Subject: steering servo for our racing range

Hello,

We sell tuning parts for radio-controlled racing cars through hobby shops. We need a standard-size steering servo with a coreless motor, supplied with its horn and sold under our name. We expect 20,000 a year.

It must drop into existing cars. The mounting holes lie on 48 × 10 mm and take 4.9 mm rubber grommets. The output axis is on the centre line, 9.5 mm from the middle of that pattern. The body hangs in a bay 42 × 21 mm, lead exit included, open where the lead leaves. Nothing may reach more than 29 mm below the mounting face, and the whole servo with horn stays under 50 mm high and 75 g. The output has the usual 23-tooth, 5.9 mm spline and M3 screw. Users lift the horn off by hand to set neutral. Links use 1.5 mm holes, the outermost about 18 mm out.

At 6 V we want 600°/s unloaded, 0.88 N m at stall, and 0.3 N m while running, enough for 1.6 kg at the outer hole. Travel is 60° each way. Rocked by hand, the horn should show no more than 1° of free play. The car's servo saver takes the crashes.

The receiver gives 4.8 to 6 V and pulses of 1 to 2 ms, neutral at 1.5 ms, through a three-way plug of 2.54 mm pitch good for 3 A. The lead must be at least 250 mm long. Heats last ten minutes, at up to 40 °C, with grit and splashes. RoHS applies.

We also need a flat place on top for our logo, at least 14 × 7 mm.

It will sell at about €110, so it must leave the factory for €35 or less. The factory makes small geared mechanisms. It hobs no teeth finer than module 0.3 and grinds no bore under 3 mm.

Regards,
Product manager, steering and electronics

---

## What the steering link does to the shaft

Stall sets the strength: the servo saver takes the crashes. I put link holes at 12.5 and 17.8 mm. With the link square to the horn, stall pulls 0.88 / 0.0178 = 49 N at the outer hole and 0.88 / 0.0125 = 70 N at the inner one. A link that is square at neutral pulls twice as hard at 60° of lock, so the inner hole's 141 N is the bearing case. The running load is 1.6 × 9.81 × 0.0178 = 0.28 N m, inside the 0.3 N m asked.

## Getting 175:1 into a 20 mm case

The motor is a bought coreless unit, 17 × 18 mm, 1.21 Ω and 2.73 mN m/A. It runs free at 17,300 × 6/5 = 20,760 rpm on 6 V. An output of 600°/s is 100 rpm, so the ratio must stay below about 207. Torque wants it high. I take 11:44, 12:44, 12:44 and 12:39, which is 174.8:1.

| Choice | Taken | Alternative and why it loses |
|---|---|---|
| Motor | upright, beside the sensor | Lying: its shaft would be square to the output, so one mesh would need a crown or bevel gear, which an ordinary spur hob does not cut. |
| Meshes | four | Three: 62-tooth wheels at module 0.3 are 19.0 mm across. A 21 mm bay leaves 18.6 inside. |
| Hard pinions | cut on their own turning arbors | On fixed pins: a 3 mm bore, the smallest we grind, leaves 0.03 mm under pinion 2's 3.06 mm root. A plain 3 mm pin under pinion 3 would leave pinion 1, on the same axis, just as little. |
| Case middle | extruded aluminium | Nylon: 2.1 W through its 1.45 mm wall costs at least 10 K. Milled from solid: far more to cut away. |
| Covers and gear deck | nylon | Aluminium adds about 9 g and breaks the 75 g limit. |
| Position sensor | potentiometer | Magnetic: no wear, but a magnet, a chip and a second board to pay for. |

The second arbor stands almost over the motor shaft. A small turret on the gear deck therefore covers the motor pinion and carries that arbor's bush, and wheel 2 is a bell that fits over the turret.

## Torque, current and heat

At 65% efficiency, 2.73 mN m/A × 2.85 A × 174.8 × 0.65 = 0.88 N m. That current needs only 2.85 × 1.21 = 3.4 V across the winding, so it is available at 4.8 V too. Unlimited, 6 V would drive 5 A and about 1.5 N m into the teeth and bearings, so the board limits the mean current. The supply then gives about 2 A, within the plug's 3 A.

The winding makes 2.85² × 1.21 = 9.8 W at stall, before ripple. After 2 s above 1 A the limit drops to 1 A, which still gives 0.31 N m and leaves up to 2.1 W in the winding, ripple included. The motor sits in a 17.1 mm bore with heat-sink paste in the 0.05 mm gap.

## Teeth and free play

At stall pinion 2 carries about 0.09 N m, or 50 N at its 1.8 mm pitch radius. On wheel 3's 1.7 mm face that is 50 / (1.7 × 0.3) = 98 MPa, and tooth form and notch multiply it by about three. That is at the limit of brass, so pinions 2 and 3 and wheel 3 are hardened steel. The faster, lighter gears stay brass and bronze.

The last mesh has 0.04 mm of backlash at 7.8 mm radius: 0.29°. The third adds 0.11° at the output and the first two 0.04°, so the teeth give about 0.45°. I estimate 0.3° more from journals and bearings.

## Holding the output straight

Two ball bearings stand 12.9 mm apart with the mesh between them. The horn's mid-plane is 7.95 mm above the upper one. The link's 141 N becomes 141 × 20.85 / 12.9 = 228 N there and 87 N below. The 120 N tooth force adds up to 65 and 55 N. If the two line up, the upper bearing sees 228 + 65 = 293 N. When they oppose each other, the lower one sees about 142 N. A 6 × 10 bearing is rated 218 N static, so the upper one is a 6 × 12, rated 295 N. A third link hole at 7.2 mm would pull 244 N at 60° of lock and load that bearing with up to 244 × 20.85 / 12.9 + 65 = 459 N, so the horn has none. A chosen shim under the lower bearing sets the end play.

An acetal coupler pressed into the output gear grips the potentiometer shaft without play. A lug on the gear meets two ribs in the top cover, 185° apart, well outside the commanded travel.

## Pieces and how they are made

At 20,000 a year, moulds and an extrusion die pay back.

| Piece | Material | Process and what it asks |
|---|---|---|
| Top cover, gear deck | PA6-GF30 | moulded over two bushes each; draft, bushes on core pins |
| Bottom cover | PA6-GF30 | moulded |
| Centre section | aluminium 6063-T6 | extruded, sawn, milled, drilled, anodised; one constant profile |
| Pin bushes (4) | phosphor bronze | turned |
| Motor pinion, wheels 1 and 2 | brass C360 | turned, hobbed |
| Pinion 1 | phosphor bronze | turned, reamed, hobbed |
| Pinions 2 and 3, wheel 3 | 42CrMo4 | turned, hobbed, hardened, ground |
| Output gear | 16MnCr5 | metal injection moulded, tapped, case-hardened, journals ground |
| Coupler | acetal | moulded, gated on its closed end |
| Horn and hub | PA6-GF30 on brass C360 | hub turned and broached, horn moulded over it |
| Grommet | NBR | pressed |
| Board | FR4 | etched, placed, reflowed lead-free |
| Label | PET | die-cut |

Cost decides the output gear: one moulding forms its teeth, spline, stop lug and D-shaped socket, which would otherwise be separate cuts.

Motor, bearings, potentiometer, shim, screws, O-rings, lead and plugs are bought.

## Keeping water out and wires in

The sealed room is eight-sided, so the four case screws pass outside it. Each seam squeezes a 0.7 mm cord into a 0.53 mm deep groove. A third ring seals the shaft, and the horn screw's hole is blind. The flat lead leaves through a grommet whose 1.2 mm ways grip its 1.3 mm cores. Three sensor wires, about 35 mm long, lie in a loop and end in a keyed plug, so the board can be connected outside the case.

## Assembly and service

1. Press the motor pinion onto its shaft, the other pinions into their wheels and the coupler into the output gear.
2. Fit shim, lower bearing and motor to the deck. Slide gear 1 sideways into the turret's open side, then add gear 2, the output gear and gear 3, whose arbor passes through gear 1.
3. With the output at neutral, screw the centred potentiometer on from below.
4. Lower the deck into the centre section, add the seal and press on the top cover with its shaft seal and bearing.
5. Thread the grommet on the lead and solder the lead to the board. Plug in the sensor, fit board and grommet, and solder the motor terminals.
6. Put the second seal round the bottom cover's spigot, close the cover with four screws, then fit label and horn.

The horn comes off with one screw. The gearbox can be reached from above once the horn and the case screws are off. Replacing the motor means unsoldering the board.

## Check against the brief

| Target | Verdict |
|---|---|
| Holes, axis, spline, M3, link holes | met: 48 × 10 and 4.9 mm; 9.5 mm; 23 teeth, 5.9 mm; 1.5 mm, outermost at 17.8 |
| Bay 42 × 21 | met, closely: 41.9 × 20 mm over the grommet and the cove under the far lug |
| 29 mm below mounting face | met: 28.4 mm to the screw heads |
| Height under 50 mm | met: 45.3 mm |
| Mass under 75 g | close, to be weighed: budget 64 g, but pieces add up to about 68 g and the lead to about 5 g more |
| 600°/s unloaded | met by calculation: 713°/s before friction; about 570°/s at 0.3 N m |
| 0.88 N m stall, 0.3 running | not shown: 0.884 N m for 2 s and then 0.31 N m pass by under 4% on an estimated 65% efficiency, which has to be measured, and the current limits reset if it is lower; a hot motor gives less at stall, and 0.3 running takes 0.97 A, so it is missed there until a current limit is found that allows it |
| ±60° | met: stops at ±92.5° |
| Free play 1° | about 0.75° estimated at nominal centres, to be tested; missed at the worst ones, where 0.11 mm of extra distance adds 0.59° in the last mesh alone, so the moulds must be corrected to hold the centres closer |
| Supply, pulses, plug | wiring met; pulse response to be tested with firmware |
| Lead 250 mm | met: about 330 mm outside the case |
| Ten-minute heats at 40 °C, grit, splashes | heats missed until the current limit for a hot motor is worked out; grit and splashes to be tested |
| RoHS | met only with the exemption for up to 4% lead in copper alloys, which the C360 brass needs; solder is lead-free and bought parts are ordered to RoHS |
| Logo | met: label 16.6 × 8.2 mm; near one edge it bridges the trace of a ring groove, 0.05 mm deep |
| €35 | open: not costed, so pieces, bought parts and assembly must be priced before release; extrusion, moulded output gear and potentiometer serve it |

Trade-offs I accept, except where something is still to be settled:

- The horn slides on by hand, so its spline has play. The screw's friction holds about 0.4 N m; a harder reversal can shift the horn by up to 0.4°, and neutral with it. A hand that rocks the horn doesn't feel this as free play: the screw still clamps it, and slipping it takes 0.4 / 0.0178 = 22 N at the outer hole.
- A module 0.3 mesh loses its backlash if its centres close by 0.058 mm. Two bushes at opposite edges of their 0.11 mm zones could exceed that, so the moulds need correcting on first samples.
- The horn has no hole nearer the shaft than 12.5 mm, which leaves users two link positions. Even there, a link that is square at neutral loads the upper bearing with up to 293 N at 60° of lock. That is barely inside its 295 N and rests on the estimated 65% efficiency, so the stall torque has to be measured before the 12.5 mm hole can stay.
- Current and temperature limits depend on firmware still to be written. A cut-out at 70 °C at the motor terminal would stop the steering too, and a car at speed could then hit someone. The firmware therefore lowers the current limit as the terminal heats, at the cost of steering force, and never stops the bridge for heat. How low the limit must go to hold the temperature and still steer has to be worked out and tested at 40 °C.

## A hot servo has to keep steering

The model that follows has no values yet for the current limit of a hot motor. They hold up its release, and so do the missing prices, the scatter of the gear centres and the stall torque, which decides whether the 12.5 mm hole stays.

design.py (build123d, millimetres) builds the pieces and their assembly, and ends with product, the parts list, where each made piece names the folder of its shop programs. Its other words: bodies: what moves as one, the first standing still; joins: how the copies of a body hold; joints: a tree, each at 0 in the pose drawn; stops: copies that meet at the end of a range; couples: gears, screws, belts and cables; cables: drawn only; order: each copy with the way it comes from, and how far; show: about six seconds of the product at work; yearly: how many are made in a year; spec: the ratings, loads, sizes and flows of such a product; drives: what moves each axis; tools: tool points with their payload; tolerances: datums, sizes and fits that matter, by piece. Part 1 of 2:

FILE: design.py
"""Standard-size coreless steering servo: one output, four spur meshes, potentiometer feedback."""

import math
from collections import namedtuple

from build123d import *


# Case. It stands on its screw heads, centred on the origin; +x runs to the output end.
CASE_L, CASE_W, CASE_H, CORNER_R = 39, 20, 37.4, 1.2
BASE_Z, LOWER_SEAM, UPPER_SEAM, SEAM_BREAK = 0.3, 3.3, 23.6, 0.15
HOOD_Z = BASE_Z + CASE_H
OUTPUT_X = CASE_L / 2 - 10
WALL, FLOOR = 1.2, 1
DRAFT, LEAD_IN, PLAY = 0.6, 0.3, 0.05
SCREW_INSET = 2.3
SCREW_X, SCREW_Y = CASE_L / 2 - SCREW_INSET, CASE_W / 2 - SCREW_INSET
ROOM_L, ROOM_W = CASE_L - 2 * WALL, CASE_W - 2 * WALL
ROOM_CUT, ROOM_R = 5.6, 2.3  # the sealed room's corners are cut off, so that the screws pass outside it

# Lugs, on the standard servo mounting pattern of 48 x 10
LUG_Z, LUG_T, LUG_SPAN, LUG_TIP_W, LUG_R, LUG_ROOT_R = 28.4, 2.7, 53, 18.8, 1, 0.8
LUG_TOP = LUG_Z + LUG_T
MOUNT_X, MOUNT_Y, MOUNT_D, MOUNT_SLOT = 48, 10, 4.9, 3.2
RIB_T, RIB_ROOT_Z, RIB_TIP_Z = 1.1, 33.5, 31.8

# Hood
STEP_L, STEP_W, STEP_Z, STEP_COVE_R = 38.8, 19.4, 32.5, 0.5
HOOD_W, HOOD_DRAFT, SHELF_X, SHELF_Z, SLOPE_FOOT_X, SLOPE_TOP_X = 18, 3, -19.1, 34, -15.2, -12.4
TOWER_R, TOWER_TOP_R, EDGE_R = 9.9, 9.5, 0.25
RING_D, RING_H, CROWN_D, CROWN_H = 13.6, 1, 12, 0.4
GROOVE_R, GROOVE_PITCH, GROOVE_W, GROOVE_DEEP, GROOVES, BRIDGE_W = 8.7, 2.5, 1.3, 0.25, 3, 4
LABEL_X, LABEL_L, LABEL_W, LABEL_T, LABEL_DEEP = -8, 8.2, 16.6, 0.15, 0.2
ROOF_Z = HOOD_Z - WALL

# Horn and its hub
HORN_L, HORN_W, HORN_T, HORN_TOP = 42.2, 11.4, 2.7, 45.1
LINK_RADII, LINK_D = (12.5, 17.8), 1.5  # a hole further in would overload the upper bearing
HUB_D, HUB_H, HUB_NECK_D, HUB_SINK_D = 10.6, 5.2, 6.8, 5.6
HUB_Z = HORN_TOP - HUB_H
HUB_FLANGE = HUB_H - HORN_T
COLLAR_D, COLLAR_Z, COLLAR_H = 8, 3.3, 1.1  # knurled collar inside the horn
HUB_DEEP, HUB_SPLINE_DEEP, HUB_BORE, HUB_MOUTH_D, HUB_HOLE = 3.2, 2.8, 5.2, 6.1, 3.2
SPLINE_PLAY, SPLINE_TIP_PLAY = 0.02, 0.08  # the hub slides on by hand, and the horn screw clamps it to the shaft's end
POSE = 24.5
TRAVEL = 185  # between the stops

# Gear train: 11:44, 12:44, 12:44 and 12:39 make 175:1
Gear = namedtuple("Gear", "module teeth shift backlash angle", defaults=(20,))
SHIFT, BACKLASH, FINE_BACKLASH = 0.35, 0.07, 0.05  # in modules, on each gear; the backlash takes up the scatter of the moulded centres
MOTOR_PINION, WHEEL_1 = Gear(0.3, 11, SHIFT, BACKLASH), Gear(0.3, 44, -SHIFT, BACKLASH)
PINION_1, WHEEL_2 = Gear(0.3, 12, SHIFT, BACKLASH), Gear(0.3, 44, -SHIFT, BACKLASH)
PINION_2, WHEEL_3 = Gear(0.3, 12, SHIFT, BACKLASH), Gear(0.3, 44, -SHIFT, BACKLASH)
PINION_3, OUTPUT_WHEEL = Gear(0.4, 12, SHIFT, FINE_BACKLASH), Gear(0.4, 39, -SHIFT, FINE_BACKLASH)
SPLINE, SPLINE_D = Gear(0.25, 23, 0, 0, 30), 5.9
CENTRE_X = OUTPUT_X - PINION_3.module * (PINION_3.teeth + OUTPUT_WHEEL.teeth) / 2
TURRET_X = CENTRE_X - WHEEL_2.module * (PINION_1.teeth + WHEEL_2.teeth) / 2
MOTOR_X = CENTRE_X - WHEEL_1.module * (MOTOR_PINION.teeth + WHEEL_1.teeth) / 2
BUSH_BORE, JOURNAL_PLAY, END_PLAY = 2, 0.015, 0.2  # ground journals in bushes reamed 2 H7
JOURNAL_D, JOURNAL_R, JOURNAL_LEAD = BUSH_BORE - JOURNAL_PLAY, 0.2, 0.25
GEAR_BORE, GEAR_MOUTH_D = 2.04, 2.4  # pinion 1's bore closes by 0.02 when it is pressed home
PRESS, HARD_PRESS, SPIGOT_LEAD = 0.03, 0.02, 0.15  # into brass, and into hardened steel
SMALL_SEAT, LARGE_SEAT = 3, 4  # the wheels' bores for the pinions' spigots
MOTOR_PINION_W, WHEEL_1_W, WHEEL_1_LAND, PINION_1_W, WHEEL_2_W, PINION_2_W = 1.7, 1, 0.1, 1.9, 1.3, 2.4
WHEEL_3_W, PINION_3_W, OUTPUT_W, THRUST_LAND = 1.7, 4.5, 4, 0.4
BELL_D, BELL_H, BELL_BORE, BELL_DEEP, BELL_NECK_D, BELL_TOP = 9.2, 3.8, 7.4, 2.6, 5, 5.8
BUSH_D, BUSH_L, BUSH_WAIST_D, BUSH_WAIST_W, BUSH_BOSS_D, BUSH_TIE_W = 3.5, 2.1, 3.1, 0.8, 5.4, 3.6

# Gear deck
DECK_Z, DECK_T, RIM_H, RIM_T, RIM_LEAD, LEDGE = UPPER_SEAM - 1, 1.6, 4, 1, 0.4, 0.7
RIM_TOP = DECK_Z + RIM_H
TURRET_D, TURRET_ROOF, TURRET_CUT, SHUT_OFF = 6.8, 4, 1, 3
POT_Z, POT_BOSS_D, POT_PILOT_DEEP = 19.2, 3.4, 3.8
GUIDE_GAP = 0.25  # two ribs keep gear 1 this near its place until the arbor passes through it
SPRUE_AT, SPRUE_D, SPRUE_Z = (2.4, 5), 2, POT_Z - LEAD_IN  # the gate's stub hangs in the bay, clear of every fit
PAD_W, PAD_GRIP = 4, 0.02  # six pads in the top cover grip the deck's rim and centre the two on each other
CRUSH_X, CRUSH_T, CRUSH_OUT, CRUSH = (-11.5, 5.5), 0.8, 0.9, 0.08  # four ribs give by this much on the rim, and hold the deck down when the seam is shut

# Heights in the gearbox: each stack has 0.2 of end play, and faces that pass stay 0.1 apart at the end of it
GEAR_1_Z = DECK_Z + BUSH_L
GEAR_1_H = WHEEL_1_LAND + WHEEL_1_W + PINION_1_W
GEAR_3_Z = GEAR_1_Z + GEAR_1_H + PLAY
GEAR_3_H = PINION_3_W + WHEEL_3_W + THRUST_LAND
TURRET_BUSH_Z = DECK_Z + TURRET_ROOF
GEAR_2_Z = TURRET_BUSH_Z + BUSH_L - BELL_DEEP
TOP_BUSH_Z = GEAR_1_Z + GEAR_1_H + GEAR_3_H + END_PLAY
ARBOR_TOP = TOP_BUSH_Z + BUSH_L - END_PLAY

# Pinions 2 and 3 are too small for a ground bore, so each is cut on its pin, which turns in the bushes
Arbor = namedtuple("Arbor", "gear journal width spigot_d spigot_l length")  # from one end: a journal, the teeth, the wheel's spigot and the other journal
ARBOR_2 = Arbor(PINION_2, ARBOR_TOP - GEAR_2_Z - BELL_TOP - PINION_2_W, PINION_2_W, SMALL_SEAT + PRESS, BELL_TOP - BELL_DEEP - PLAY, ARBOR_TOP - TURRET_BUSH_Z - END_PLAY)
ARBOR_3 = Arbor(PINION_3, GEAR_3_Z - DECK_Z - END_PLAY, PINION_3_W, LARGE_SEAT + HARD_PRESS, WHEEL_3_W + THRUST_LAND, ARBOR_TOP - DECK_Z - END_PLAY)

# Output shaft and its bearings, 12.9 apart
Bearing = namedtuple("Bearing", "bore outside width ring")
LOWER, UPPER = Bearing(6, 10, 3, 7.2), Bearing(6, 12, 3, 7.7)
SEAT_GRIP, SEAT_WALL, SHAFT_D = 0.04, 1.1, UPPER.bore - 0.005  # the outer rings are pressed into nylon, and the ground shaft slips into the inner ones
SEAT_TOLERANCE, CENTRE_ZONE = 0.05, 0.11
LOWER_Z, UPPER_Z = 21.4, 34.3
SHIM_BORE, SHIM_T, OUTPUT_FLOAT = 8, 0.3, 0.05  # the shim is chosen from 0.1 to 0.5, in steps of 0.05, to leave 0.05 to 0.1 of end play
OUTPUT_Z, STUB_Z, SHOULDER_Z = 27.9, LOWER_Z - 0.2, UPPER_Z - OUTPUT_FLOAT
SHOULDER_D, PILOT_D, WEB_D, WEB_T, CORE_D, CORE_TOP = 6.5, 5, 12, 1.4, 3.4, 33.5
SHAFT_TOP = HUB_Z + HUB_DEEP
SPLINE_Z, SPLINE_L = HUB_Z - 0.3, 3
HORN_THREAD, HORN_PITCH, HORN_THREAD_DEEP, HORN_DRILL_DEEP = 3, 0.5, 4.8, 6.2
STOP_W, STOP_H, STOP_RIB_T = 3, 2.1, 2.5

# Acetal coupler between the output and the potentiometer
# Its upper end is pressed into the output gear; the lower end holds the potentiometer's shaft, and stands free to give to any run-out
SOCKET_D, SOCKET_FLAT, SOCKET_DEEP, COUPLER_L, COUPLER_HELD, COUPLER_PRESS, COUPLER_ROOM = 4.5, 1.95, 7, 6.8, 3, 0.1, 0.12
COUPLER_ROOF = 0.8  # closes the upper end and takes the gate, whose stub stands free in the output gear's core
POT_PRESS = 0.06  # the bore is this tight on the potentiometer's shaft, and still grips when it is moulded 0.05 over
BEAD_Y, BEAD_R, BEAD_H, BEAD_GRIP = 0.65, 0.25, 0.1, 0.04  # two beads press on the shaft's flat, so that nothing is lost at a reversal

# Nitrile seals
SHAFT_CORD, GLAND_D, GLAND_H, SHAFT_HOLE = 1, 7.65, 1.2, 6.3
CASE_CORD, SEAL_LAND, SEAL_DEEP = 0.7, 0.41, 0.53
TAB_L, TAB_TOP = 4, 4.4  # the bottom cover's pilots

# Screws: thread, length, head diameter, head height
Screw = namedtuple("Screw", "d length head_d head_h")
CASE_SCREW, HORN_SCREW = Screw(2, 28, 3.5, 1.3), Screw(HORN_THREAD, 6, 5.5, 0.2)
MOTOR_SCREW, POT_SCREW = Screw(1.6, 4, 3.2, 1.3), Screw(1.6, 4, 3, 1.3)
NOTCH_R = CASE_SCREW.head_d / 2 + 0.1
CASE_PILOT, CASE_PILOT_TOP, CASE_THREAD_L, PORT_D = 1.65, STEP_Z - WALL, 7, 2.4
POT_PILOT, SCREW_PLAY = 1.3, 0.2

# Coreless motor 17 x 18
MOTOR_D, MOTOR_L, MOTOR_CAP, NOSE_D, NOSE_H = 17, 18, 1.5, 5, 0.8
MOTOR_SHAFT_D, MOTOR_SHAFT_L, MOTOR_HOLES, MOTOR_HOLE_DEEP, ANVIL_HOLE = 1.5, 3.7, 11, 3, 2
SHELL_BORE, WINDING_D, WINDING_BORE, MAGNET_D, MAGNET_L, MOTOR_FRONT = 15, 14.6, 13.2, 12.8, 10.5, 3
COMMUTATOR_D, BRUSH_L, BRUSH_W = 2.6, 3.6, 1
MOTOR_PINION_BORE = MOTOR_SHAFT_D - 0.02
TERMINAL_D, TERMINAL_L, TERMINAL_PITCH = 1, 1.8, 9
CRADLE_D, CRADLE_STOCK, BAY_X, DIE_R = 17.1, 0.25, -2.5, 0.4
RIB_RELIEF = 0.4  # inside the board's ledge, the aluminium clears its tracks

# Potentiometer
POT_L, POT_W, POT_R, POT_H, POT_EAR_T, POT_EAR_W, POT_HOLES = 9.6, 11, 1.1, 5, 0.8, 3.4, 13.2
POT_PILOT_D, POT_PILOT_H, POT_SHAFT_D, POT_FLAT, POT_SHAFT_L, POT_FLAT_L = 4.5, 1, 3, 1.1, 5.5, 4
TAG_PITCH, TAG_X, TAG_L, TAG_W, TAG_T = 2, -3.8, 1.5, 0.9, 0.3

# Board, wires, grommet and plugs
BOARD_T, BOARD_GAP, BOARD_CUT = 0.8, 0.15, 6.9
BOARD_TOP = DECK_Z - MOTOR_L
BOARD_Z = BOARD_TOP - BOARD_T
LEAD_D, WIRE_D, TERMINAL_HOLE = 1.3, 0.7, 1.2
LEAD_Z = BOARD_TOP + 0.7
LAND_X, LAND_PITCH, LAND_L, LAND_W, LAND_HOLE = 12.7, 1.9, 2.8, 1.3, 0.6  # the lead's ends lie straight on lands side by side, each anchored by a plated hole
LEAD_PADS = [(LAND_X, k * LAND_PITCH) for k in (-1, 0, 1)]  # ground, supply, signal
MOTOR_PADS = [(MOTOR_X, side * TERMINAL_PITCH / 2) for side in (1, -1)]
SENSOR_AT, SENSOR_PITCH, SENSOR_MATED_H = (9.6, 5.05), 1, 6.3  # JST SH, three ways: 3.3 V, wiper, ground
SENSOR_SOCKET, SENSOR_PLUG, SENSOR_NOSE, SENSOR_KEY, SENSOR_GRIP = (5, 2.9, 4.25), (5, 2.8), (4, 1.9, 3), 0.4, 0.04
LOOP_R, LOOP_Y, LOOP_Z, WIRE_BEND = 3.5, -1.8, 8.4, 2.8  # the sensor's wires lie in a loop, so that the board can be plugged in outside the case
GROMMET_W, GROMMET_H, GROMMET_LIP, GROMMET_FLANGE, SLEEVE_L, SLEEVE_WALL = 5.2, 4, 0.6, 0.9, 1.2, 1.1
GROMMET_SQUEEZE, LEAD_GRIP_D, LEAD_WEB = 0.2, 1.2, 0.6
PLUG_L, PLUG_W, PLUG_H, PLUG_PITCH, PLUG_KEY = 14, 7.9, 2.7, 2.54, 0.7  # three-way receiver plug, 2.54 pitch
COIL_R, COIL_BEND, COIL_HEADING, COIL_RUN, COIL_TURNS = 13, 4.8, 68, 29, 3.5

ON_BASE = (Align.CENTER, Align.CENTER, Align.MIN)
SCREW_PLACES = [(x, y) for x in (-SCREW_X, SCREW_X) for y in (-SCREW_Y, SCREW_Y)]


def level(z):
    return Plane.XY.offset(z)


def polar(r, degrees):
    return r * math.cos(math.radians(degrees)), r * math.sin(math.radians(degrees))


def tip_d(gear):
    return gear.module * (gear.teeth + 2 + 2 * gear.shift)


def root_d(gear):
    return gear.module * (gear.teeth - 2.5 + 2 * gear.shift)


def half_tooth(gear, r):
    """Half the angle that an involute tooth takes up at radius r, in degrees."""
    angle = math.radians(gear.angle)
    base = gear.module * gear.teeth / 2 * math.cos(angle)
    here = math.acos(min(base / r, 1))
    at_pitch = (math.pi / 2 + 2 * gear.shift * math.tan(angle) - gear.backlash) / gear.teeth
    return math.degrees(at_pitch + math.tan(angle) - angle - math.tan(here) + here)


def toothed(gear, tip=None, root=None):
    """The outline of a spur gear, with a tooth on +x."""
    tip, root = (tip or tip_d(gear)) / 2, (root or root_d(gear)) / 2
    foot = max(gear.module * gear.teeth / 2 * math.cos(math.radians(gear.angle)), root)
    flank = [(r, half_tooth(gear, r)) for r in (foot, (foot + tip) / 2, tip)]
    sunk, low, high = root - gear.module / 4, flank[0][1], flank[-1][1]
    with BuildSketch(mode=Mode.PRIVATE) as tooth:
        with BuildLine():
            for side in (-1, 1):
                ThreePointArc(*[polar(r, side * half) for r, half in flank])
            ThreePointArc(polar(tip, -high), (tip, 0), polar(tip, high))
            Polyline(polar(foot, -low), polar(sunk, -low), polar(sunk, low), polar(foot, low))
        make_face()
    with BuildSketch(mode=Mode.PRIVATE) as outline:
        Circle(root)
        with PolarLocations(0, gear.teeth):
            add(tooth.sketch)
    return outline.sketch


def turned(points):
    """The solid of revolution about z through (diameter, z) points."""
    with BuildPart(mode=Mode.PRIVATE) as body:
        with BuildSketch(Plane.XZ):
            Polygon(*[(d / 2, z) for d, z in points], align=None)
        revolve(axis=Axis.Z)
    return body.part


def corner_blocks(reach):
    """Four patches that fill the case's corners as far as reach beyond the screws."""
    with BuildSketch(mode=Mode.PRIVATE) as blocks:
        with GridLocations(CASE_L + 2 * WALL, CASE_W + 2 * WALL, 2, 2):
            side = 2 * (SCREW_INSET + WALL + reach)
            RectangleRounded(side, side, reach)
    return blocks.sketch


def room_plan(inset=WALL):
    """The sealed room's eight-sided outline, as it runs at that distance from the case's outside."""
    with BuildSketch(mode=Mode.PRIVATE) as plan:
        Rectangle(CASE_L - 2 * inset, CASE_W - 2 * inset)
        chamfer(plan.vertices(), ROOM_CUT - (inset - WALL) * (2 - math.sqrt(2)))
        fillet(plan.vertices(), ROOM_R - (inset - WALL))
    return plan.sketch


def drafted_room(inset, foot, top):
    with BuildPart(mode=Mode.PRIVATE) as prism:
        with BuildSketch(level(foot)):
            add(room_plan(inset))
        extrude(amount=top - foot)
        draft(prism.faces().sort_by(Axis.Z)[1:-1], level(foot), DRAFT)
    return prism.part


def drafted(d, length):
    """What a diameter grows to over that length of draft."""
    return d + 2 * length * math.tan(math.radians(DRAFT))


def bush_outside():
    low, high = (BUSH_L - BUSH_WAIST_W) / 2, (BUSH_L + BUSH_WAIST_W) / 2
    return [(BUSH_D, 0), (BUSH_D, low), (BUSH_WAIST_D, low), (BUSH_WAIST_D, high), (BUSH_D, high), (BUSH_D, BUSH_L)]


def bush_room():
    return turned([(0, 0), *bush_outside(), (0, BUSH_L)])


TOP_BUSHES = [(TURRET_X, 0, TOP_BUSH_Z), (CENTRE_X, 0, TOP_BUSH_Z)]
DECK_BUSHES = [(TURRET_X, 0, TURRET_BUSH_Z), (CENTRE_X, 0, DECK_Z)]


def hood():
    """The gear hood: a shelf, a sloping front and a round tower over the output."""
    with BuildPart(mode=Mode.PRIVATE) as body:
        with BuildSketch(level(LUG_TOP)):
            with Locations((SHELF_X, 0)):
                Rectangle(OUTPUT_X - SHELF_X, HOOD_W, align=(Align.MIN, Align.CENTER))
        extrude(amount=HOOD_Z - LUG_TOP, taper=HOOD_DRAFT)
        with BuildSketch(Plane.XZ):
            Polygon((-CASE_L, SHELF_Z), (SLOPE_FOOT_X, SHELF_Z), (SLOPE_TOP_X, HOOD_Z), (-CASE_L, HOOD_Z), align=None)
        extrude(amount=CASE_W, both=True, mode=Mode.SUBTRACT)
        with Locations((OUTPUT_X, 0, LUG_TOP)):
            Cone(TOWER_R, TOWER_TOP_R, HOOD_Z - LUG_TOP, align=ON_BASE)
        fillet([e for e in body.edges() if e.center().Z > LUG_TOP + 1 and abs(e.center().X - OUTPUT_X - TOWER_TOP_R) > 0.5 or e.center().Z > HOOD_Z - 0.1], EDGE_R)
    return body.part


def ring_grooves():
    """Shallow rings round the output, broken by a bridge along the middle."""
    with BuildPart(mode=Mode.PRIVATE) as grooves:
        for k in range(GROOVES):
            inner, outer = 2 * (GROOVE_R + k * GROOVE_PITCH), 2 * (GROOVE_R + k * GROOVE_PITCH + GROOVE_W)
            add(turned([(inner - 2 * GROOVE_DEEP, 2 * GROOVE_DEEP), (inner + GROOVE_DEEP, -GROOVE_DEEP), (outer - GROOVE_DEEP, -GROOVE_DEEP), (outer + 2 * GROOVE_DEEP, 2 * GROOVE_DEEP)]))
        Box(CASE_L, BRIDGE_W, WALL, align=(Align.MAX, Align.CENTER, Align.CENTER), mode=Mode.SUBTRACT)
    return grooves.part


def centring_pads():
    """Strips on the top cover's inner wall, beside the output, beside gear 2 and at both ends."""
    with BuildPart(mode=Mode.PRIVATE) as pads:
        with Locations((OUTPUT_X, 0, UPPER_SEAM), (TURRET_X, 0, UPPER_SEAM)):
            Box(PAD_W, CASE_W, CASE_H, align=ON_BASE)
        with Locations((0, 0, UPPER_SEAM)):
            Box(CASE_L, PAD_W, CASE_H, align=ON_BASE)
        add(drafted_room(WALL + PLAY + PAD_GRIP, DECK_Z, HOOD_Z), mode=Mode.SUBTRACT)
    return pads.part


def gear_room():
    """The hollow of the top cover, with what stands in it left out."""
    ledge, lift, tower = STEP_Z - WALL, WALL / 2, 2 * (TOWER_TOP_R - WALL)
    with BuildPart(mode=Mode.PRIVATE) as room:
        with Locations((0, 0, UPPER_SEAM)):
            Box(CASE_L, CASE_W, ledge - UPPER_SEAM, align=ON_BASE)
        with BuildSketch(level(ledge)):
            with Locations((-CASE_L / 2, 0)):
                Rectangle(CASE_L / 2 + OUTPUT_X, HOOD_W - 2 * WALL, align=(Align.MIN, Align.CENTER))
        extrude(amount=ROOF_Z - ledge, taper=HOOD_DRAFT)
        with BuildSketch(Plane.XZ):
            Polygon((-CASE_L, SHELF_Z - WALL), (SLOPE_FOOT_X + lift, SHELF_Z - WALL), (SLOPE_TOP_X + lift, ROOF_Z), (-CASE_L, ROOF_Z), align=None)
        extrude(amount=CASE_W, both=True, mode=Mode.SUBTRACT)
        with Locations((-CASE_L, 0, ledge)):
            Box(CASE_L + SHELF_X + WALL, CASE_W, CASE_H, align=(Align.MIN, Align.CENTER, Align.MIN), mode=Mode.SUBTRACT)
        with Locations((OUTPUT_X, 0, ledge)):
            Cone(drafted(tower, ROOF_Z - ledge) / 2, tower / 2, ROOF_Z - ledge, align=ON_BASE)
        add(drafted_room(WALL, UPPER_SEAM, HOOD_Z), mode=Mode.INTERSECT)
        # Pads and crush ribs for the deck's rim, and the rebate that closes over the seal
        add(centring_pads(), mode=Mode.SUBTRACT)
        with BuildSketch(level(RIM_TOP - CRUSH)):
            with Locations(*[(x, side * ROOM_W / 2) for x in CRUSH_X for side in (1, -1)]):
                Rectangle(CRUSH_T, 2 * CRUSH_OUT)
        extrude(amount=ledge - RIM_TOP + CRUSH, taper=-DRAFT, mode=Mode.SUBTRACT)
        with BuildSketch(level(UPPER_SEAM)):
            add(room_plan(SEAL_LAND))
        extrude(amount=SEAL_DEEP)
        # Bosses for the pin bushes and the upper bearing, tied by ribs
        with Locations(*TOP_BUSHES):
            Cylinder(BUSH_BOSS_D / 2, BUSH_L, align=ON_BASE, mode=Mode.SUBTRACT)
        with Locations((OUTPUT_X, 0, UPPER_Z)):
            Cylinder(UPPER.outside / 2 + SEAT_WALL, UPPER.width, align=ON_BASE, mode=Mode.SUBTRACT)
        with Locations((OUTPUT_X, 0, TOP_BUSH_Z + lift)):
            for reach, wide in ((SLOPE_FOOT_X, RIM_T), (CENTRE_X, BUSH_TIE_W)):
                Box(OUTPUT_X - reach, wide, BUSH_L, align=(Align.MAX, Align.CENTER, Align.MIN), mode=Mode.SUBTRACT)
        # Two ribs stop the output gear's lug
        foot = OUTPUT_Z + OUTPUT_W + LEAD_IN
        for side, edge in ((1, Align.MIN), (-1, Align.MAX)):
            with BuildSketch(level(foot)):
                with Locations(Location((OUTPUT_X, 0), side * TRAVEL / 2)):
                    with Locations((UPPER.outside / 2, side * STOP_W / 2)):
                        Rectangle(TOWER_R - UPPER.outside / 2, STOP_RIB_T, align=(Align.MIN, edge))
            extrude(amount=HOOD_Z - foot, taper=-DRAFT, mode=Mode.SUBTRACT)
        # Bearing seat, seal gland and shaft hole
        seat, seat_top, top = UPPER.outside - SEAT_GRIP, UPPER_Z + UPPER.width, HOOD_Z + RING_H + CROWN_H
        with Locations((OUTPUT_X, 0)):
            add(turned([(0, UPPER_Z), (UPPER.outside + LEAD_IN, UPPER_Z), (seat, UPPER_Z + LEAD_IN), (seat, seat_top), (GLAND_D + 2 * LEAD_IN, seat_top), (GLAND_D, seat_top + LEAD_IN),
                        (GLAND_D, seat_top + GLAND_H), (SHAFT_HOLE, seat_top + GLAND_H), (SHAFT_HOLE, top), (0, top)]))
        # Pilot holes for the case screws
        with Locations(*SCREW_PLACES):
            add(turned([(0, UPPER_SEAM), (CASE_SCREW.d, UPPER_SEAM), (CASE_PILOT, UPPER_SEAM + LEAD_IN), (CASE_PILOT - 0.14, CASE_PILOT_TOP), (0, CASE_PILOT_TOP)]))
    return room.part


def lug_plan(inset=0):
    """Both lugs, which narrow from the skirt's corners to their tips."""
    quarter = [(LUG_SPAN / 2, LUG_TIP_W / 2 - inset), (CASE_L / 2 - CORNER_R, CASE_W / 2 - inset)]
    with BuildSketch(mode=Mode.PRIVATE) as plan:
        Polygon(*[(x * a, y * b) for a, b in ((1, 1), (-1, 1), (-1, -1), (1, -1)) for x, y in quarter[::a * b]], align=None)
        fillet([v for v in plan.vertices() if abs(v.X) > CASE_L / 2], LUG_R)
    return plan.sketch


def cove(length, width, corner, r):
    """The blend round the foot of a block that stands on z = 0; it starts just inside the block."""
    with BuildPart(mode=Mode.PRIVATE) as blend:
        Box(2 * length, 2 * width, r, align=(Align.CENTER, Align.CENTER, Align.MAX))
        with BuildSketch():
            RectangleRounded(length - PLAY, width - PLAY, corner)
        extrude(amount=r + PLAY)
        fillet(blend.faces().filter_by(Axis.Z).sort_by(Axis.Z)[1].inner_wires()[0].edges(), r)
    return blend.part


def make_top_cover():
    with BuildPart() as cover:
        # Skirt and lugs; a cove under each lug runs round the skirt's corners
        with BuildSketch(level(LUG_Z)):
            RectangleRounded(CASE_L, CASE_W, CORNER_R)
        extrude(amount=UPPER_SEAM - LUG_Z, taper=DRAFT)
        with BuildPart() as lugs:
            with BuildSketch(level(LUG_Z)):
                add(lug_plan())
            extrude(amount=LUG_T)
            fillet(lugs.edges().group_by(Axis.Z)[-1], EDGE_R)
        with BuildPart():
            with Locations(Location((0, 0, LUG_Z), (180, 0, 0))):
                add(cove(CASE_L, CASE_W, CORNER_R, LUG_ROOT_R))
            with BuildSketch(level(LUG_Z)):
                add(lug_plan(PLAY))
            extrude(amount=LUG_T, both=True, mode=Mode.INTERSECT)
        # Step with a cove at each end, lug ribs and hood
        with BuildPart() as step:
            with BuildSketch(level(LUG_TOP)):
                RectangleRounded(STEP_L, STEP_W, 2 * EDGE_R)
            extrude(amount=STEP_Z - LUG_TOP)
            fillet(step.edges().group_by(Axis.Z)[-1], EDGE_R)
        with BuildPart():
            with Locations((0, 0, LUG_TOP)):
                add(cove(STEP_L, STEP_W, 2 * EDGE_R, STEP_COVE_R))
                Box(CASE_L + 2 * WALL, STEP_W - 2 * EDGE_R, LUG_T, mode=Mode.INTERSECT)
        for side in (1, -1):
            root, tip = side * (-SHELF_X - 2 * EDGE_R), side * (LUG_SPAN / 2 - 2 * EDGE_R)
            with BuildPart() as rib:
                with BuildSketch(Plane.XZ):
                    Polygon((root, LUG_TOP), (root, RIB_ROOT_Z), (tip, RIB_TIP_Z), (tip, LUG_TOP), align=None)
                extrude(amount=RIB_T / 2, both=True)
                fillet(rib.edges().sort_by(SortBy.LENGTH)[-2:], EDGE_R)
        with BuildSketch(level(LUG_Z)):
            with GridLocations(MOUNT_X, MOUNT_Y, 2, 2):
                Circle(MOUNT_D / 2)
            with GridLocations(LUG_SPAN, MOUNT_Y, 2, 2):
                Rectangle(LUG_SPAN - MOUNT_X, MOUNT_SLOT)
        extrude(amount=LUG_T, mode=Mode.SUBTRACT)
        add(hood())
        # Rings round the shaft, grooves and the label's recess
        with BuildPart() as rings:
            with Locations((OUTPUT_X, 0, HOOD_Z)):
                Cylinder(RING_D / 2, RING_H, align=ON_BASE)
                fillet(rings.edges().group_by(Axis.Z)[-1], CROWN_H)
                Cylinder(CROWN_D / 2, RING_H + CROWN_H, align=ON_BASE)
                fillet(rings.edges().group_by(Axis.Z)[-1], EDGE_R)
        with Locations((OUTPUT_X, 0, HOOD_Z)):
            add(ring_grooves(), mode=Mode.SUBTRACT)
        with Locations((LABEL_X + LABEL_L / 2 + EDGE_R, 0, HOOD_Z - LABEL_DEEP)):
            Box(CASE_L / 2, CASE_W, WALL, align=(Align.MAX, Align.CENTER, Align.MIN), mode=Mode.SUBTRACT)
        add(gear_room(), mode=Mode.SUBTRACT)
        with Locations(*TOP_BUSHES):
            add(bush_room(), mode=Mode.SUBTRACT)
    return cover.part


def make_label():
    with BuildPart() as label:
        with BuildSketch():
            RectangleRounded(LABEL_L, LABEL_W, 2 * EDGE_R)
        extrude(amount=LABEL_T)
    return label.part


def round_corners(sketch):
    """Gives every sharp corner of a one-piece sketch the die's radius."""
    edges = sketch.edges()
    ends = [(e @ t, e % t) for e in edges for t in (0, 1)]
    meeting = lambda v: [way for at, way in ends if (at - Vector(v)).length < 1e-4]
    fillet([v for v in sketch.vertices() if meeting(v)[0].cross(meeting(v)[1]).length > 0.1], DIE_R)


def extruded_section():
    """The centre section as it leaves the die: a motor cradle, and a bay for the sensor whose sides are ledges for the deck."""
    with BuildSketch(mode=Mode.PRIVATE) as bay:
        add(room_plan())
        with Locations((BAY_X, 0)):
            Rectangle(CASE_L, ROOM_W - 2 * LEDGE, align=(Align.MIN, Align.CENTER), mode=Mode.INTERSECT)
        with Locations((MOTOR_X, 0)):
            Circle(CRADLE_D / 2 + WALL, mode=Mode.SUBTRACT)
        round_corners(bay)
    with BuildSketch(mode=Mode.PRIVATE) as section:
        RectangleRounded(CASE_L, CASE_W, CORNER_R)
        add(bay.sketch, mode=Mode.SUBTRACT)
        with Locations((MOTOR_X, 0)):
            Circle(CRADLE_D / 2 - CRADLE_STOCK, mode=Mode.SUBTRACT)
    return section.sketch


def make_centre_section():
    with BuildPart() as centre:
        with BuildSketch(level(LOWER_SEAM)):
            add(extruded_section())
        extrude(amount=UPPER_SEAM - LOWER_SEAM)
        ends = centre.faces().sort_by(Axis.Z)
        chamfer([*ends[0].outer_wire().edges(), *ends[-1].outer_wire().edges()], SEAM_BREAK)
        # Recesses for the deck and the board, the motor's bore and the screws' holes
        for inset, z, deep in ((WALL, DECK_Z, UPPER_SEAM - DECK_Z), (WALL, LOWER_SEAM, BOARD_TOP - LOWER_SEAM), (WALL + LEDGE, BOARD_TOP, RIB_RELIEF)):
            with BuildSketch(level(z)):
                add(room_plan(inset))
            extrude(amount=deep, mode=Mode.SUBTRACT)
        with Locations((MOTOR_X, 0)):
            Hole(CRADLE_D / 2)
        with Locations(*SCREW_PLACES):
            Hole(PORT_D / 2)
        # Notch for the grommet
        with Locations((CASE_L / 2, 0, LOWER_SEAM)):
            Box(3 * WALL, GROMMET_W, GROMMET_H, align=ON_BASE, mode=Mode.SUBTRACT)
    return centre.part


def make_bottom_cover():
    ledge, shelf = LOWER_SEAM - SEAL_DEEP, BOARD_Z - BOARD_GAP
    with BuildPart() as cover:
        with BuildSketch(level(BASE_Z)):
            RectangleRounded(CASE_L, CASE_W, CORNER_R)
        extrude(amount=LOWER_SEAM - BASE_Z)
        with BuildSketch():
            add(corner_blocks(NOTCH_R))
        extrude(amount=CASE_SCREW.head_h, mode=Mode.SUBTRACT)
        fillet(cover.edges().group_by(Axis.Z)[0], EDGE_R)
        # Groove for the seal, round a spigot that keeps the board in its recess; four tabs of the spigot pilot the cover
        with BuildSketch(level(ledge)):
            add(room_plan(SEAL_LAND))
        extrude(amount=SEAL_DEEP, mode=Mode.SUBTRACT)
        with BuildPart() as spigot:
            with BuildSketch(level(ledge)):
                add(room_plan(WALL + PLAY))
            extrude(amount=TAB_TOP - ledge)
            chamfer(spigot.edges().group_by(Axis.Z)[-1], EDGE_R)
            with BuildSketch(level(shelf)):
                Rectangle(CASE_L, CASE_W)
                with Locations(*[Location((a * (ROOM_L - ROOM_CUT) / 2, b * (ROOM_W - ROOM_CUT) / 2), -45 * a * b) for a in (1, -1) for b in (1, -1)]):
                    Rectangle(TAB_L, 3 * RIM_T, mode=Mode.SUBTRACT)
            extrude(amount=WALL, mode=Mode.SUBTRACT)
            with Locations((CASE_L / 2, 0, LOWER_SEAM)):
                Box(GROMMET_W, GROMMET_W + 2 * GROMMET_LIP + 2 * EDGE_R, WALL, align=ON_BASE, mode=Mode.SUBTRACT)
        with BuildSketch(level(BASE_Z + FLOOR)):
            add(room_plan(WALL + RIM_T))
        extrude(amount=TAB_TOP, mode=Mode.SUBTRACT)
        with Locations(*SCREW_PLACES):
            Hole((CASE_SCREW.d + SCREW_PLAY) / 2)
    return cover.part


def pinion_room():
    """What the deck leaves free under its turret: the motor's pilot, its pinion and the rim of gear 1; the mould's halves shut on its flats."""
    with BuildPart(mode=Mode.PRIVATE) as room:
        with BuildSketch(level(DECK_Z)):
            with Locations((TURRET_X, 0)):
                RegularPolygon(TURRET_D / 2 + EDGE_R, 8, major_radius=False, rotation=22.5)
            with Locations((MOTOR_X, 0)):
                with Locations((TURRET_CUT, 0)):
                    Rectangle(CASE_W, CASE_W, align=(Align.MAX, Align.CENTER), mode=Mode.SUBTRACT)
                Circle(NOSE_D / 2 + PLAY)
        extrude(amount=TURRET_ROOF, taper=SHUT_OFF)
    return room.part


def lower_seat():
    """The lower bearing's seat in the deck: the shim's shoulder, room for the shaft's end, and the hole for the potentiometer's pilot."""
    seat, top, shoulder, floor, pilot = LOWER.outside - SEAT_GRIP, LOWER_Z + LOWER.width, LOWER_Z - SHIM_T, POT_Z + WALL, POT_PILOT_D + 2 * PLAY
    return turned([(0, POT_Z), (pilot + LEAD_IN, POT_Z), (pilot, POT_Z + LEAD_IN), (pilot, floor), (SHIM_BORE, floor), (SHIM_BORE, shoulder), (seat, shoulder),
                   (seat, top - LEAD_IN), (LOWER.outside + LEAD_IN, top), (0, top)])


def make_gear_deck():
    boss = LOWER.outside + 2 * WALL
    with BuildPart() as deck:
        # Plate and rim: the rim enters the centre section, carries the seal and pilots the top cover
        add(drafted_room(WALL + PLAY, DECK_Z, RIM_TOP))
        chamfer(deck.edges().group_by(Axis.Z)[0], EDGE_R)
        chamfer(deck.edges().group_by(Axis.Z)[-1], RIM_LEAD)
        with BuildSketch(level(DECK_Z + DECK_T)):
            add(room_plan(WALL + PLAY + RIM_T))
            with Locations((CENTRE_X, 0)):
                with GridLocations(0, tip_d(WHEEL_1) + 2 * (GUIDE_GAP + RIM_T), 1, 2):
                    Rectangle(RIM_T, 2 * RIM_T, mode=Mode.SUBTRACT)
        extrude(amount=RIM_H, mode=Mode.SUBTRACT)
        # Turret over the motor's pinion, and the centre bush's boss
        with BuildSketch(level(DECK_Z)):
            with Locations((TURRET_X, 0)):
                Circle(TURRET_D / 2)
        extrude(amount=TURRET_ROOF + BUSH_L - EDGE_R, taper=DRAFT)
        add(pinion_room(), mode=Mode.SUBTRACT)
        with Locations((CENTRE_X, 0, DECK_Z)):
            Cylinder(BUSH_BOSS_D / 2, BUSH_L - EDGE_R, align=ON_BASE)
        with Locations(*DECK_BUSHES):
            add(bush_room(), mode=Mode.SUBTRACT)
        # The lower bearing lies in the plane of the plate, in a cup that carries the potentiometer underneath
        with Locations((OUTPUT_X, 0, POT_Z)):
            Cone(boss / 2, drafted(boss, LOWER_Z + LOWER.width - POT_Z) / 2, LOWER_Z + LOWER.width - POT_Z, align=ON_BASE)
            with GridLocations(POT_HOLES, 0, 2, 1):
                Cone(POT_BOSS_D / 2, drafted(POT_BOSS_D, DECK_Z - POT_Z) / 2, DECK_Z - POT_Z, align=ON_BASE)
                Cylinder(POT_PILOT / 2, POT_PILOT_DEEP, align=ON_BASE, mode=Mode.SUBTRACT)
        with Locations((OUTPUT_X, 0)):
            add(lower_seat(), mode=Mode.SUBTRACT)
        with Locations((*SPRUE_AT, SPRUE_Z)):
            Cone(SPRUE_D / 2 - 2 * PLAY, SPRUE_D / 2, DECK_Z - SPRUE_Z, align=ON_BASE)
        with Locations((MOTOR_X, 0, DECK_Z)):
            with GridLocations(0, MOTOR_HOLES, 1, 2):
                Cylinder((MOTOR_SCREW.d + SCREW_PLAY) / 2, DECK_T, align=ON_BASE, mode=Mode.SUBTRACT)
    return deck.part


def make_pin_bush():
    with BuildPart() as bush:
        add(turned([(BUSH_BORE, 0), *bush_outside(), (BUSH_BORE + LEAD_IN, BUSH_L), (BUSH_BORE, BUSH_L - LEAD_IN / 2)]))
    return bush.part


def spur_wheel(gear, width, bore):
    with BuildPart(mode=Mode.PRIVATE) as wheel:
        with BuildSketch():
            add(toothed(gear))
            Circle(bore / 2, mode=Mode.SUBTRACT)
        extrude(amount=width)
    return wheel.part


def arbor_pinion(arbor):
    with BuildPart(mode=Mode.PRIVATE) as pinion:
        Cylinder(JOURNAL_D / 2, arbor.length, align=ON_BASE)
        chamfer(pinion.edges().filter_by(GeomType.CIRCLE), JOURNAL_LEAD)
        with BuildSketch(level(arbor.journal)):
            add(toothed(arbor.gear))
        extrude(amount=arbor.width)
        with BuildPart() as spigot:
            with Locations((0, 0, arbor.journal + arbor.width)):
                Cylinder(arbor.spigot_d / 2, arbor.spigot_l, align=ON_BASE)
            chamfer(spigot.edges().group_by(Axis.Z)[-1], SPIGOT_LEAD)
        fillet([e for e in pinion.edges().filter_by(GeomType.CIRCLE) if math.isclose(e.length, math.pi * JOURNAL_D) and 1 < e.center().Z < arbor.length - 1], JOURNAL_R)
    return pinion.part


def make_motor_pinion():
    return spur_wheel(MOTOR_PINION, MOTOR_PINION_W, MOTOR_PINION_BORE)


def make_wheel_1():
    return spur_wheel(WHEEL_1, WHEEL_1_W, SMALL_SEAT)


def make_pinion_1():  # runs on the arbor of pinion 3
    with BuildPart() as pinion:
        with BuildSketch():
            add(toothed(PINION_1))
        extrude(amount=PINION_1_W)
        Cylinder((SMALL_SEAT + PRESS) / 2, GEAR_1_H, align=ON_BASE)
        chamfer(pinion.edges().group_by(Axis.Z)[-1], SPIGOT_LEAD)
        add(turned([(0, 0), (GEAR_MOUTH_D, 0), (GEAR_BORE, (GEAR_MOUTH_D - GEAR_BORE) / 2), (GEAR_BORE, GEAR_1_H), (0, GEAR_1_H)]), mode=Mode.SUBTRACT)
    return pinion.part


def make_wheel_2():  # a bell that covers the deck's turret
    with BuildPart() as wheel:
        with BuildSketch():
            add(toothed(WHEEL_2))
        extrude(amount=WHEEL_2_W)
        Cylinder(BELL_D / 2, BELL_H, align=ON_BASE)
        Cylinder(BELL_NECK_D / 2, BELL_TOP, align=ON_BASE)
        Cylinder(BELL_BORE / 2, BELL_DEEP, align=ON_BASE, mode=Mode.SUBTRACT)
        Hole(SMALL_SEAT / 2)
    return wheel.part


def make_pinion_2():
    return arbor_pinion(ARBOR_2)


def make_wheel_3():
    return spur_wheel(WHEEL_3, WHEEL_3_W, LARGE_SEAT)


def make_pinion_3():
    return arbor_pinion(ARBOR_3)


def flatted(d, flat):
    """A round with one flat, on -x."""
    with BuildSketch(mode=Mode.PRIVATE) as section:
        Circle(d / 2)
        with Locations((-flat, 0)):
            Rectangle(d, d, align=(Align.MAX, Align.CENTER), mode=Mode.SUBTRACT)
    return section.sketch


def output_socket():
    """The output gear's hollow: the coupler's keyed socket, wider at its mouth, and a core above it."""
    foot, floor, top = (z - OUTPUT_Z for z in (STUB_Z, STUB_Z + SOCKET_DEEP, CORE_TOP))
    with BuildPart(mode=Mode.PRIVATE) as socket:
        for room, deep in ((COUPLER_ROOM, SOCKET_DEEP - COUPLER_HELD), (0, SOCKET_DEEP)):
            with BuildSketch(level(foot)):
                add(flatted(SOCKET_D + 2 * room, SOCKET_FLAT + room))
            extrude(amount=deep)
        add(turned([(0, floor), (drafted(CORE_D, top - floor), floor), (CORE_D, top), (0, top)]))
    return socket.part


def make_output_gear():
    foot, step, shoulder, spline, top = (z - OUTPUT_Z for z in (STUB_Z, LOWER_Z + LOWER.width, SHOULDER_Z, SPLINE_Z, SHAFT_TOP))
    tip, hub, pocket = tip_d(OUTPUT_WHEEL), drafted(SHOULDER_D, OUTPUT_W), (OUTPUT_W - WEB_T) / 2
    with BuildPart() as gear:
        # Wheel with its stop lug; both faces are cored down to a web
        with BuildSketch():
            add(toothed(OUTPUT_WHEEL))
        extrude(amount=OUTPUT_W)
        add(turned([(tip - 2 * LEAD_IN, 0), (tip + 2 * LEAD_IN, 0), (tip + 2 * LEAD_IN, 2 * LEAD_IN)]), mode=Mode.SUBTRACT)
        for face, floor in ((0, pocket), (OUTPUT_W, OUTPUT_W - pocket)):
            add(turned([(0, face), (WEB_D, face), (WEB_D - LEAD_IN, floor), (0, floor)]), mode=Mode.SUBTRACT)
        with BuildSketch(level(OUTPUT_W)):
            Rectangle(tip, STOP_W, align=(Align.MIN, Align.CENTER))
            Circle(tip / 2, mode=Mode.INTERSECT)
            Circle(WEB_D / 2, mode=Mode.SUBTRACT)
        extrude(amount=STOP_H)
        # Shaft: lower journal, hub, upper journal, spline and the horn's pilot
        add(turned([(0, foot), (SHAFT_D - LEAD_IN, foot), (SHAFT_D, foot + LEAD_IN), (SHAFT_D, step), (SHOULDER_D, step), (hub, pocket), (hub, OUTPUT_W - pocket), (SHOULDER_D, shoulder),
                    (SHAFT_D, shoulder), (SHAFT_D, spline - LEAD_IN), (SPLINE_D, spline), (PILOT_D, spline), (PILOT_D, top - LEAD_IN), (PILOT_D - 2 * LEAD_IN, top), (0, top)]))
        with BuildSketch(level(spline)):
            add(toothed(SPLINE, SPLINE_D))
        extrude(amount=SPLINE_L)
        add(output_socket(), mode=Mode.SUBTRACT)
        # The horn screw's hole is blind, so that nothing passes the shaft seal
        with Locations((0, 0, top)):
            Hole(HORN_THREAD / 2, HORN_THREAD_DEEP)
            Hole((HORN_THREAD - HORN_PITCH) / 2, HORN_DRILL_DEEP)
    return gear.part


def coupler_bore():
    """The way of the potentiometer's shaft: a funnel, then a blind D whose flat stands back behind two beads."""
    with BuildPart(mode=Mode.PRIVATE) as bore:
        with BuildSketch():
            add(flatted(POT_SHAFT_D - POT_PRESS, POT_FLAT + BEAD_H - BEAD_GRIP))
            with Locations(*[(BEAD_GRIP - POT_FLAT - BEAD_R, side * BEAD_Y) for side in (1, -1)]):
                Circle(BEAD_R, mode=Mode.SUBTRACT)
        extrude(amount=COUPLER_L - COUPLER_ROOF)
        with BuildSketch():
            add(flatted(POT_SHAFT_D + 2 * LEAD_IN, POT_FLAT + LEAD_IN))
        extrude(amount=3 * LEAD_IN, taper=30)
    return bore.part


def make_coupler():
    with BuildPart() as coupler:
        with BuildSketch():
            add(flatted(SOCKET_D + COUPLER_PRESS, SOCKET_FLAT + COUPLER_PRESS / 2))
        extrude(amount=COUPLER_L - LEAD_IN)
        extrude(coupler.faces().sort_by(Axis.Z)[-1], amount=LEAD_IN, taper=30)
        add(coupler_bore(), mode=Mode.SUBTRACT)
    return coupler.part


def hub_outside():
    return [(HUB_D - 2 * SEAM_BREAK, 0), (HUB_D, SEAM_BREAK), (HUB_D, HUB_FLANGE), (HUB_NECK_D, HUB_FLANGE), (HUB_NECK_D, COLLAR_Z), (COLLAR_D, COLLAR_Z),
            (COLLAR_D, COLLAR_Z + COLLAR_H), (HUB_NECK_D, COLLAR_Z + COLLAR_H), (HUB_NECK_D, HUB_H)]


def spline_socket():
    return toothed(SPLINE._replace(backlash=-SPLINE_PLAY / SPLINE.module), SPLINE_D + SPLINE_TIP_PLAY, HUB_BORE)


def make_horn_hub():
    with BuildPart() as hub:
        add(turned([(HUB_BORE, (HUB_MOUTH_D - HUB_BORE) / 2), (HUB_MOUTH_D, 0), *hub_outside(),
                    (HUB_SINK_D, HUB_H), (HUB_HOLE, HUB_H - (HUB_SINK_D - HUB_HOLE) / 2), (HUB_HOLE, HUB_DEEP), (HUB_BORE, HUB_DEEP)]))
        with BuildSketch():
            add(spline_socket())
        extrude(amount=HUB_SPLINE_DEEP, mode=Mode.SUBTRACT)
    return hub.part


def make_horn():
    with BuildPart() as horn:
        with BuildSketch(level(HUB_FLANGE)):
            SlotOverall(HORN_L, HORN_W)
        extrude(amount=HORN_T)
        fillet(horn.edges().group_by(Axis.Z)[-1], EDGE_R)
        with Locations(*[(side * r, 0) for r in LINK_RADII for side in (1, -1)]):
            Hole(LINK_D / 2)
        add(turned([(0, 0), *hub_outside(), (0, HUB_H)]), mode=Mode.SUBTRACT)
    return horn.part


def lead_way():
    """The flat three-core lead's section, a little smaller, so that the rubber grips and seals it."""
    with BuildSketch(mode=Mode.PRIVATE) as way:
        with GridLocations(LEAD_D, 0, 3, 1):
            Circle(LEAD_GRIP_D / 2)
        Rectangle(2 * LEAD_D, LEAD_WEB)
    return way.sketch


def make_grommet():
    """Its origin is the middle of the lead, in the wall's outer face."""
    with BuildPart() as grommet:
        Box(WALL, GROMMET_W + 2 * GROMMET_SQUEEZE, GROMMET_H + 2 * GROMMET_SQUEEZE, align=(Align.MAX, Align.CENTER, Align.CENTER))
        with BuildSketch(level(-GROMMET_H / 2)) as flanges:
            with Locations((GROMMET_FLANGE / 2, 0), (-WALL - GROMMET_FLANGE / 2, 0)):
                Rectangle(GROMMET_FLANGE, GROMMET_W + 2 * GROMMET_LIP)
            chamfer([v for v in flanges.vertices() if math.isclose(v.X, -WALL)], GROMMET_LIP / 2)
        extrude(amount=GROMMET_H + GROMMET_LIP)
        with BuildSketch(Plane.YZ.offset(GROMMET_FLANGE)):
            SlotOverall(3 * LEAD_D + 2 * SLEEVE_WALL, LEAD_D + 2 * SLEEVE_WALL)
        extrude(amount=SLEEVE_L, taper=7)
        with BuildSketch(Plane.YZ):
            add(lead_way())
        extrude(amount=GROMMET_W, both=True, mode=Mode.SUBTRACT)
    return grommet.part


def board_outline():
    """Its corners clear the bottom cover's tabs, and its end the grommet."""
    with BuildSketch(mode=Mode.PRIVATE) as outline:
        Rectangle(ROOM_L - 2 * BOARD_GAP, ROOM_W - 2 * BOARD_GAP)
        chamfer(outline.vertices(), BOARD_CUT)
        with Locations((ROOM_L / 2 - GROMMET_FLANGE - BOARD_GAP, 0)):
            Rectangle(CASE_W, CASE_W, align=(Align.MIN, Align.CENTER), mode=Mode.SUBTRACT)
    return outline.sketch


def make_board():
    with BuildPart() as board:
        with BuildSketch():
            add(board_outline())
            for pads, d in ((LEAD_PADS, LAND_HOLE), (MOTOR_PADS, TERMINAL_HOLE)):
                with Locations(*pads):
                    Circle(d / 2, mode=Mode.SUBTRACT)
        extrude(amount=BOARD_T)
    return board.part

# Bought parts


def make_motor_can():  # the steel shell, with the bearing sleeve and the tubular magnet on it
    with BuildPart() as can:
        add(turned([(0, MOTOR_CAP - MOTOR_L), (MOTOR_D, MOTOR_CAP - MOTOR_L), (MOTOR_D, -LEAD_IN), (MOTOR_D - 2 * LEAD_IN, 0), (NOSE_D, 0), (NOSE_D, NOSE_H - LEAD_IN), (NOSE_D - LEAD_IN, NOSE_H), (0, NOSE_H)]))
        add(turned([(0, -MOTOR_L), (SHELL_BORE, -MOTOR_L), (SHELL_BORE, -MOTOR_FRONT), (MAGNET_D, -MOTOR_FRONT), (MAGNET_D, -MOTOR_FRONT - MAGNET_L), (0, -MOTOR_FRONT - MAGNET_L)]), mode=Mode.SUBTRACT)
        Hole((MOTOR_SHAFT_D + PLAY) / 2)
        with GridLocations(0, MOTOR_HOLES, 1, 2):
            Hole(MOTOR_SCREW.d / 2, MOTOR_HOLE_DEEP)
    return can.part


def make_motor_cap():  # carries the two brushes and their terminals, and leaves the shaft's end open to an anvil
    with BuildPart() as cap:
        add(turned([(0, -MOTOR_L), (MOTOR_D - 2 * LEAD_IN, -MOTOR_L), (MOTOR_D, LEAD_IN - MOTOR_L), (MOTOR_D, MOTOR_CAP - MOTOR_L), (SHELL_BORE, MOTOR_CAP - MOTOR_L), (SHELL_BORE, MOTOR_CAP + FLOOR - MOTOR_L),
                    (WINDING_BORE, MOTOR_CAP + FLOOR - MOTOR_L), (WINDING_BORE, FLOOR - MOTOR_L), (0, FLOOR - MOTOR_L)]))
        Hole(ANVIL_HOLE / 2)
        with Locations((0, 0, FLOOR - MOTOR_L)):
            with GridLocations(0, COMMUTATOR_D + PLAY + BRUSH_L, 1, 2):
                Box(BRUSH_W, BRUSH_L, MOTOR_CAP, align=ON_BASE)
        with Locations((0, 0, -MOTOR_L - TERMINAL_L)):
            with GridLocations(0, TERMINAL_PITCH, 1, 2):
                Cylinder(TERMINAL_D / 2, TERMINAL_L, align=ON_BASE)
    return cap.part


def make_motor_rotor():  # shaft, commutator and the ironless cup winding
    foot, cup, mouth = FLOOR + 2 * PLAY - MOTOR_L, -MOTOR_FRONT - MAGNET_L - LEAD_IN, -MOTOR_FRONT - LEAD_IN
    with BuildPart() as rotor:
        add(turned([(0, LEAD_IN - MOTOR_L), (MOTOR_SHAFT_D, LEAD_IN - MOTOR_L), (MOTOR_SHAFT_D, foot), (COMMUTATOR_D, foot), (COMMUTATOR_D, cup - WALL), (WINDING_D, cup - WALL),
                    (WINDING_D, mouth), (WINDING_BORE, mouth), (WINDING_BORE, cup), (MOTOR_SHAFT_D, cup), (MOTOR_SHAFT_D, MOTOR_SHAFT_L), (0, MOTOR_SHAFT_L)]))
        chamfer(rotor.edges().group_by(Axis.Z)[-1], SPIGOT_LEAD)
    return rotor.part


def make_pot_body():
    with BuildPart() as pot:
        with BuildSketch():
            RectangleRounded(POT_L, POT_W, POT_R)
        extrude(amount=-POT_H)
        with BuildSketch():
            SlotCenterToCenter(POT_HOLES, POT_EAR_W)
            with GridLocations(POT_HOLES, 0, 2, 1):
                Circle((POT_SCREW.d + SCREW_PLAY) / 2, mode=Mode.SUBTRACT)
        extrude(amount=-POT_EAR_T)
        Cylinder(POT_PILOT_D / 2, POT_PILOT_H, align=ON_BASE)
        Hole((POT_SHAFT_D + PLAY) / 2, POT_H - FLOOR)
        with Locations((TAG_X, 0, -POT_H - TAG_L)):
            with GridLocations(0, TAG_PITCH, 1, 3):
                Box(TAG_T, TAG_W, TAG_L, align=ON_BASE)
    return pot.part


def make_pot_shaft():
    with BuildPart() as shaft:
        with Locations((0, 0, FLOOR - POT_H)):
            Cylinder(POT_SHAFT_D / 2, POT_H - FLOOR + POT_SHAFT_L, align=ON_BASE)
        with Locations((-POT_FLAT, 0, POT_SHAFT_L)):
            Box(POT_SHAFT_D, POT_SHAFT_D, POT_FLAT_L, align=(Align.MAX, Align.CENTER, Align.MAX), mode=Mode.SUBTRACT)
        chamfer(shaft.edges().group_by(Axis.Z)[-1], LEAD_IN)
    return shaft.part


def sensor_nose(grip=0):
    """The part of the sensor's plug that enters its socket; two bevels key it, and friction locks it."""
    length, width, deep = SENSOR_NOSE
    with BuildPart(mode=Mode.PRIVATE) as nose:
        with Locations((0, 0, SENSOR_SOCKET[2] - deep)):
            Box(length + grip, width + grip, deep, align=ON_BASE)
        chamfer(nose.edges().filter_by(Axis.Z).group_by(Axis.Y)[-1], SENSOR_KEY)
    return nose.part


def make_sensor_socket():
    with BuildPart() as socket:
        Box(*SENSOR_SOCKET, align=ON_BASE)
        add(sensor_nose(), mode=Mode.SUBTRACT)
    return socket.part


def make_sensor_plug():
    with BuildPart() as plug:
        add(sensor_nose(SENSOR_GRIP))
        with Locations((0, 0, SENSOR_SOCKET[2])):
            Box(*SENSOR_PLUG, SENSOR_MATED_H - SENSOR_SOCKET[2], align=ON_BASE)
    return plug.part


def make_inner_ring(bearing):
    with BuildPart() as ring:
        Cylinder(bearing.ring / 2, bearing.width, align=ON_BASE)
        Hole(bearing.bore / 2)
        chamfer(ring.edges().filter_by(GeomType.CIRCLE).group_by(SortBy.RADIUS)[0], 2 * PLAY)
    return ring.part


def make_outer_ring(bearing):
    with BuildPart() as ring:
        Cylinder(bearing.outside / 2, bearing.width, align=ON_BASE)
        chamfer(ring.edges().filter_by(GeomType.CIRCLE), 2 * PLAY)
        Hole((bearing.ring + PLAY) / 2)
        with Locations((0, 0, 0), (0, 0, bearing.width)):
            Cylinder(bearing.outside / 2 - 0.5, 4 * PLAY, mode=Mode.SUBTRACT)
    return ring.part


def make_shim():
    with BuildPart() as shim:
        Cylinder(LOWER.outside / 2 - PLAY, SHIM_T, align=ON_BASE)
        Hole(SHIM_BORE / 2)
    return shim.part


def cross_recess(span, deep):
    with BuildPart(mode=Mode.PRIVATE) as recess:
        with BuildSketch():
            with PolarLocations(0, 2, angular_range=180):
                Rectangle(span, span / 4.5)
            Rectangle(span / 2.4, span / 2.4, rotation=45)
        extrude(amount=-deep)
        add(turned([(0, 0), (span + 0.2, 0), (span / 3, -deep), (0, -deep)]), mode=Mode.INTERSECT)
    return recess.part


def make_pan_screw(screw):
    with BuildPart() as pan:
        Cylinder(screw.head_d / 2, screw.head_h, align=ON_BASE)
        fillet(pan.edges().group_by(Axis.Z)[-1], screw.head_h / 4)
        with Locations((0, 0, -screw.length)):
            Cylinder(screw.d / 2, screw.length, align=ON_BASE)
        chamfer(pan.edges().group_by(Axis.Z)[0], screw.d / 8)
        with Locations((0, 0, screw.head_h)):
            add(cross_recess(screw.d, 0.8 * screw.head_h), mode=Mode.SUBTRACT)
    return pan.part


def make_horn_screw():
    """Countersunk; its origin is where the cone meets the head's rim."""
    d, length, head, rim = HORN_SCREW
    with BuildPart() as screw:
        add(turned([(0, rim - length), (d - 0.6, rim - length), (d, rim - length + LEAD_IN), (d, (d - head) / 2), (head, 0), (head, rim / 2), (head - 4 * rim, rim), (0, rim)]))
        with Locations((0, 0, rim)):
            add(cross_recess(3.4, 1.7), mode=Mode.SUBTRACT)
    return screw.part


def make_o_ring(bore, cord):
    with BuildPart() as ring:
        Torus((bore + cord) / 2, cord / 2)
    return ring.part


def make_case_seal():  # a round ring, stretched by 3% round the deck's rim or the bottom cover's spigot and drawn as it sits there
    inset = WALL + PLAY - CASE_CORD / 2
    with BuildPart() as seal:
        with BuildSketch(Plane.YZ):
            with Locations((CASE_W / 2 - inset, 0)):
                Circle(CASE_CORD / 2)
        sweep(path=room_plan(inset).wire())
    return seal.part


def make_plug():
    """The lead enters at x = 0; two bevels key it in the receiver."""
    with BuildPart() as plug:
        Box(PLUG_L, PLUG_W, PLUG_H, align=(Align.MIN, Align.CENTER, Align.MIN))
        chamfer(plug.edges().filter_by(Axis.X).group_by(Axis.Z)[-1], PLUG_KEY)
        with Locations((PLUG_L, 0, PLUG_H / 2)):
            with GridLocations(0, PLUG_PITCH, 1, 3):
                Box(PLUG_L, 0.9, 0.9, mode=Mode.SUBTRACT)
    return plug.part


def meshed(gear, mate, mate_turn, toward):
    """How far gear is turned so that it meshes with mate; toward is the direction from mate to gear."""
    return toward + 180 + 180 / gear.teeth - (mate_turn - toward) * mate.teeth / gear.teeth


BEND_X = CASE_L / 2 + GROMMET_FLANGE + SLEEVE_L
BEND_END = Vector(BEND_X, COIL_BEND) + Vector(*polar(COIL_BEND, COIL_HEADING - 90))
COIL_AT = BEND_END + Vector(*polar(COIL_RUN, COIL_HEADING)) + Vector(*polar(COIL_R, COIL_HEADING + 90))
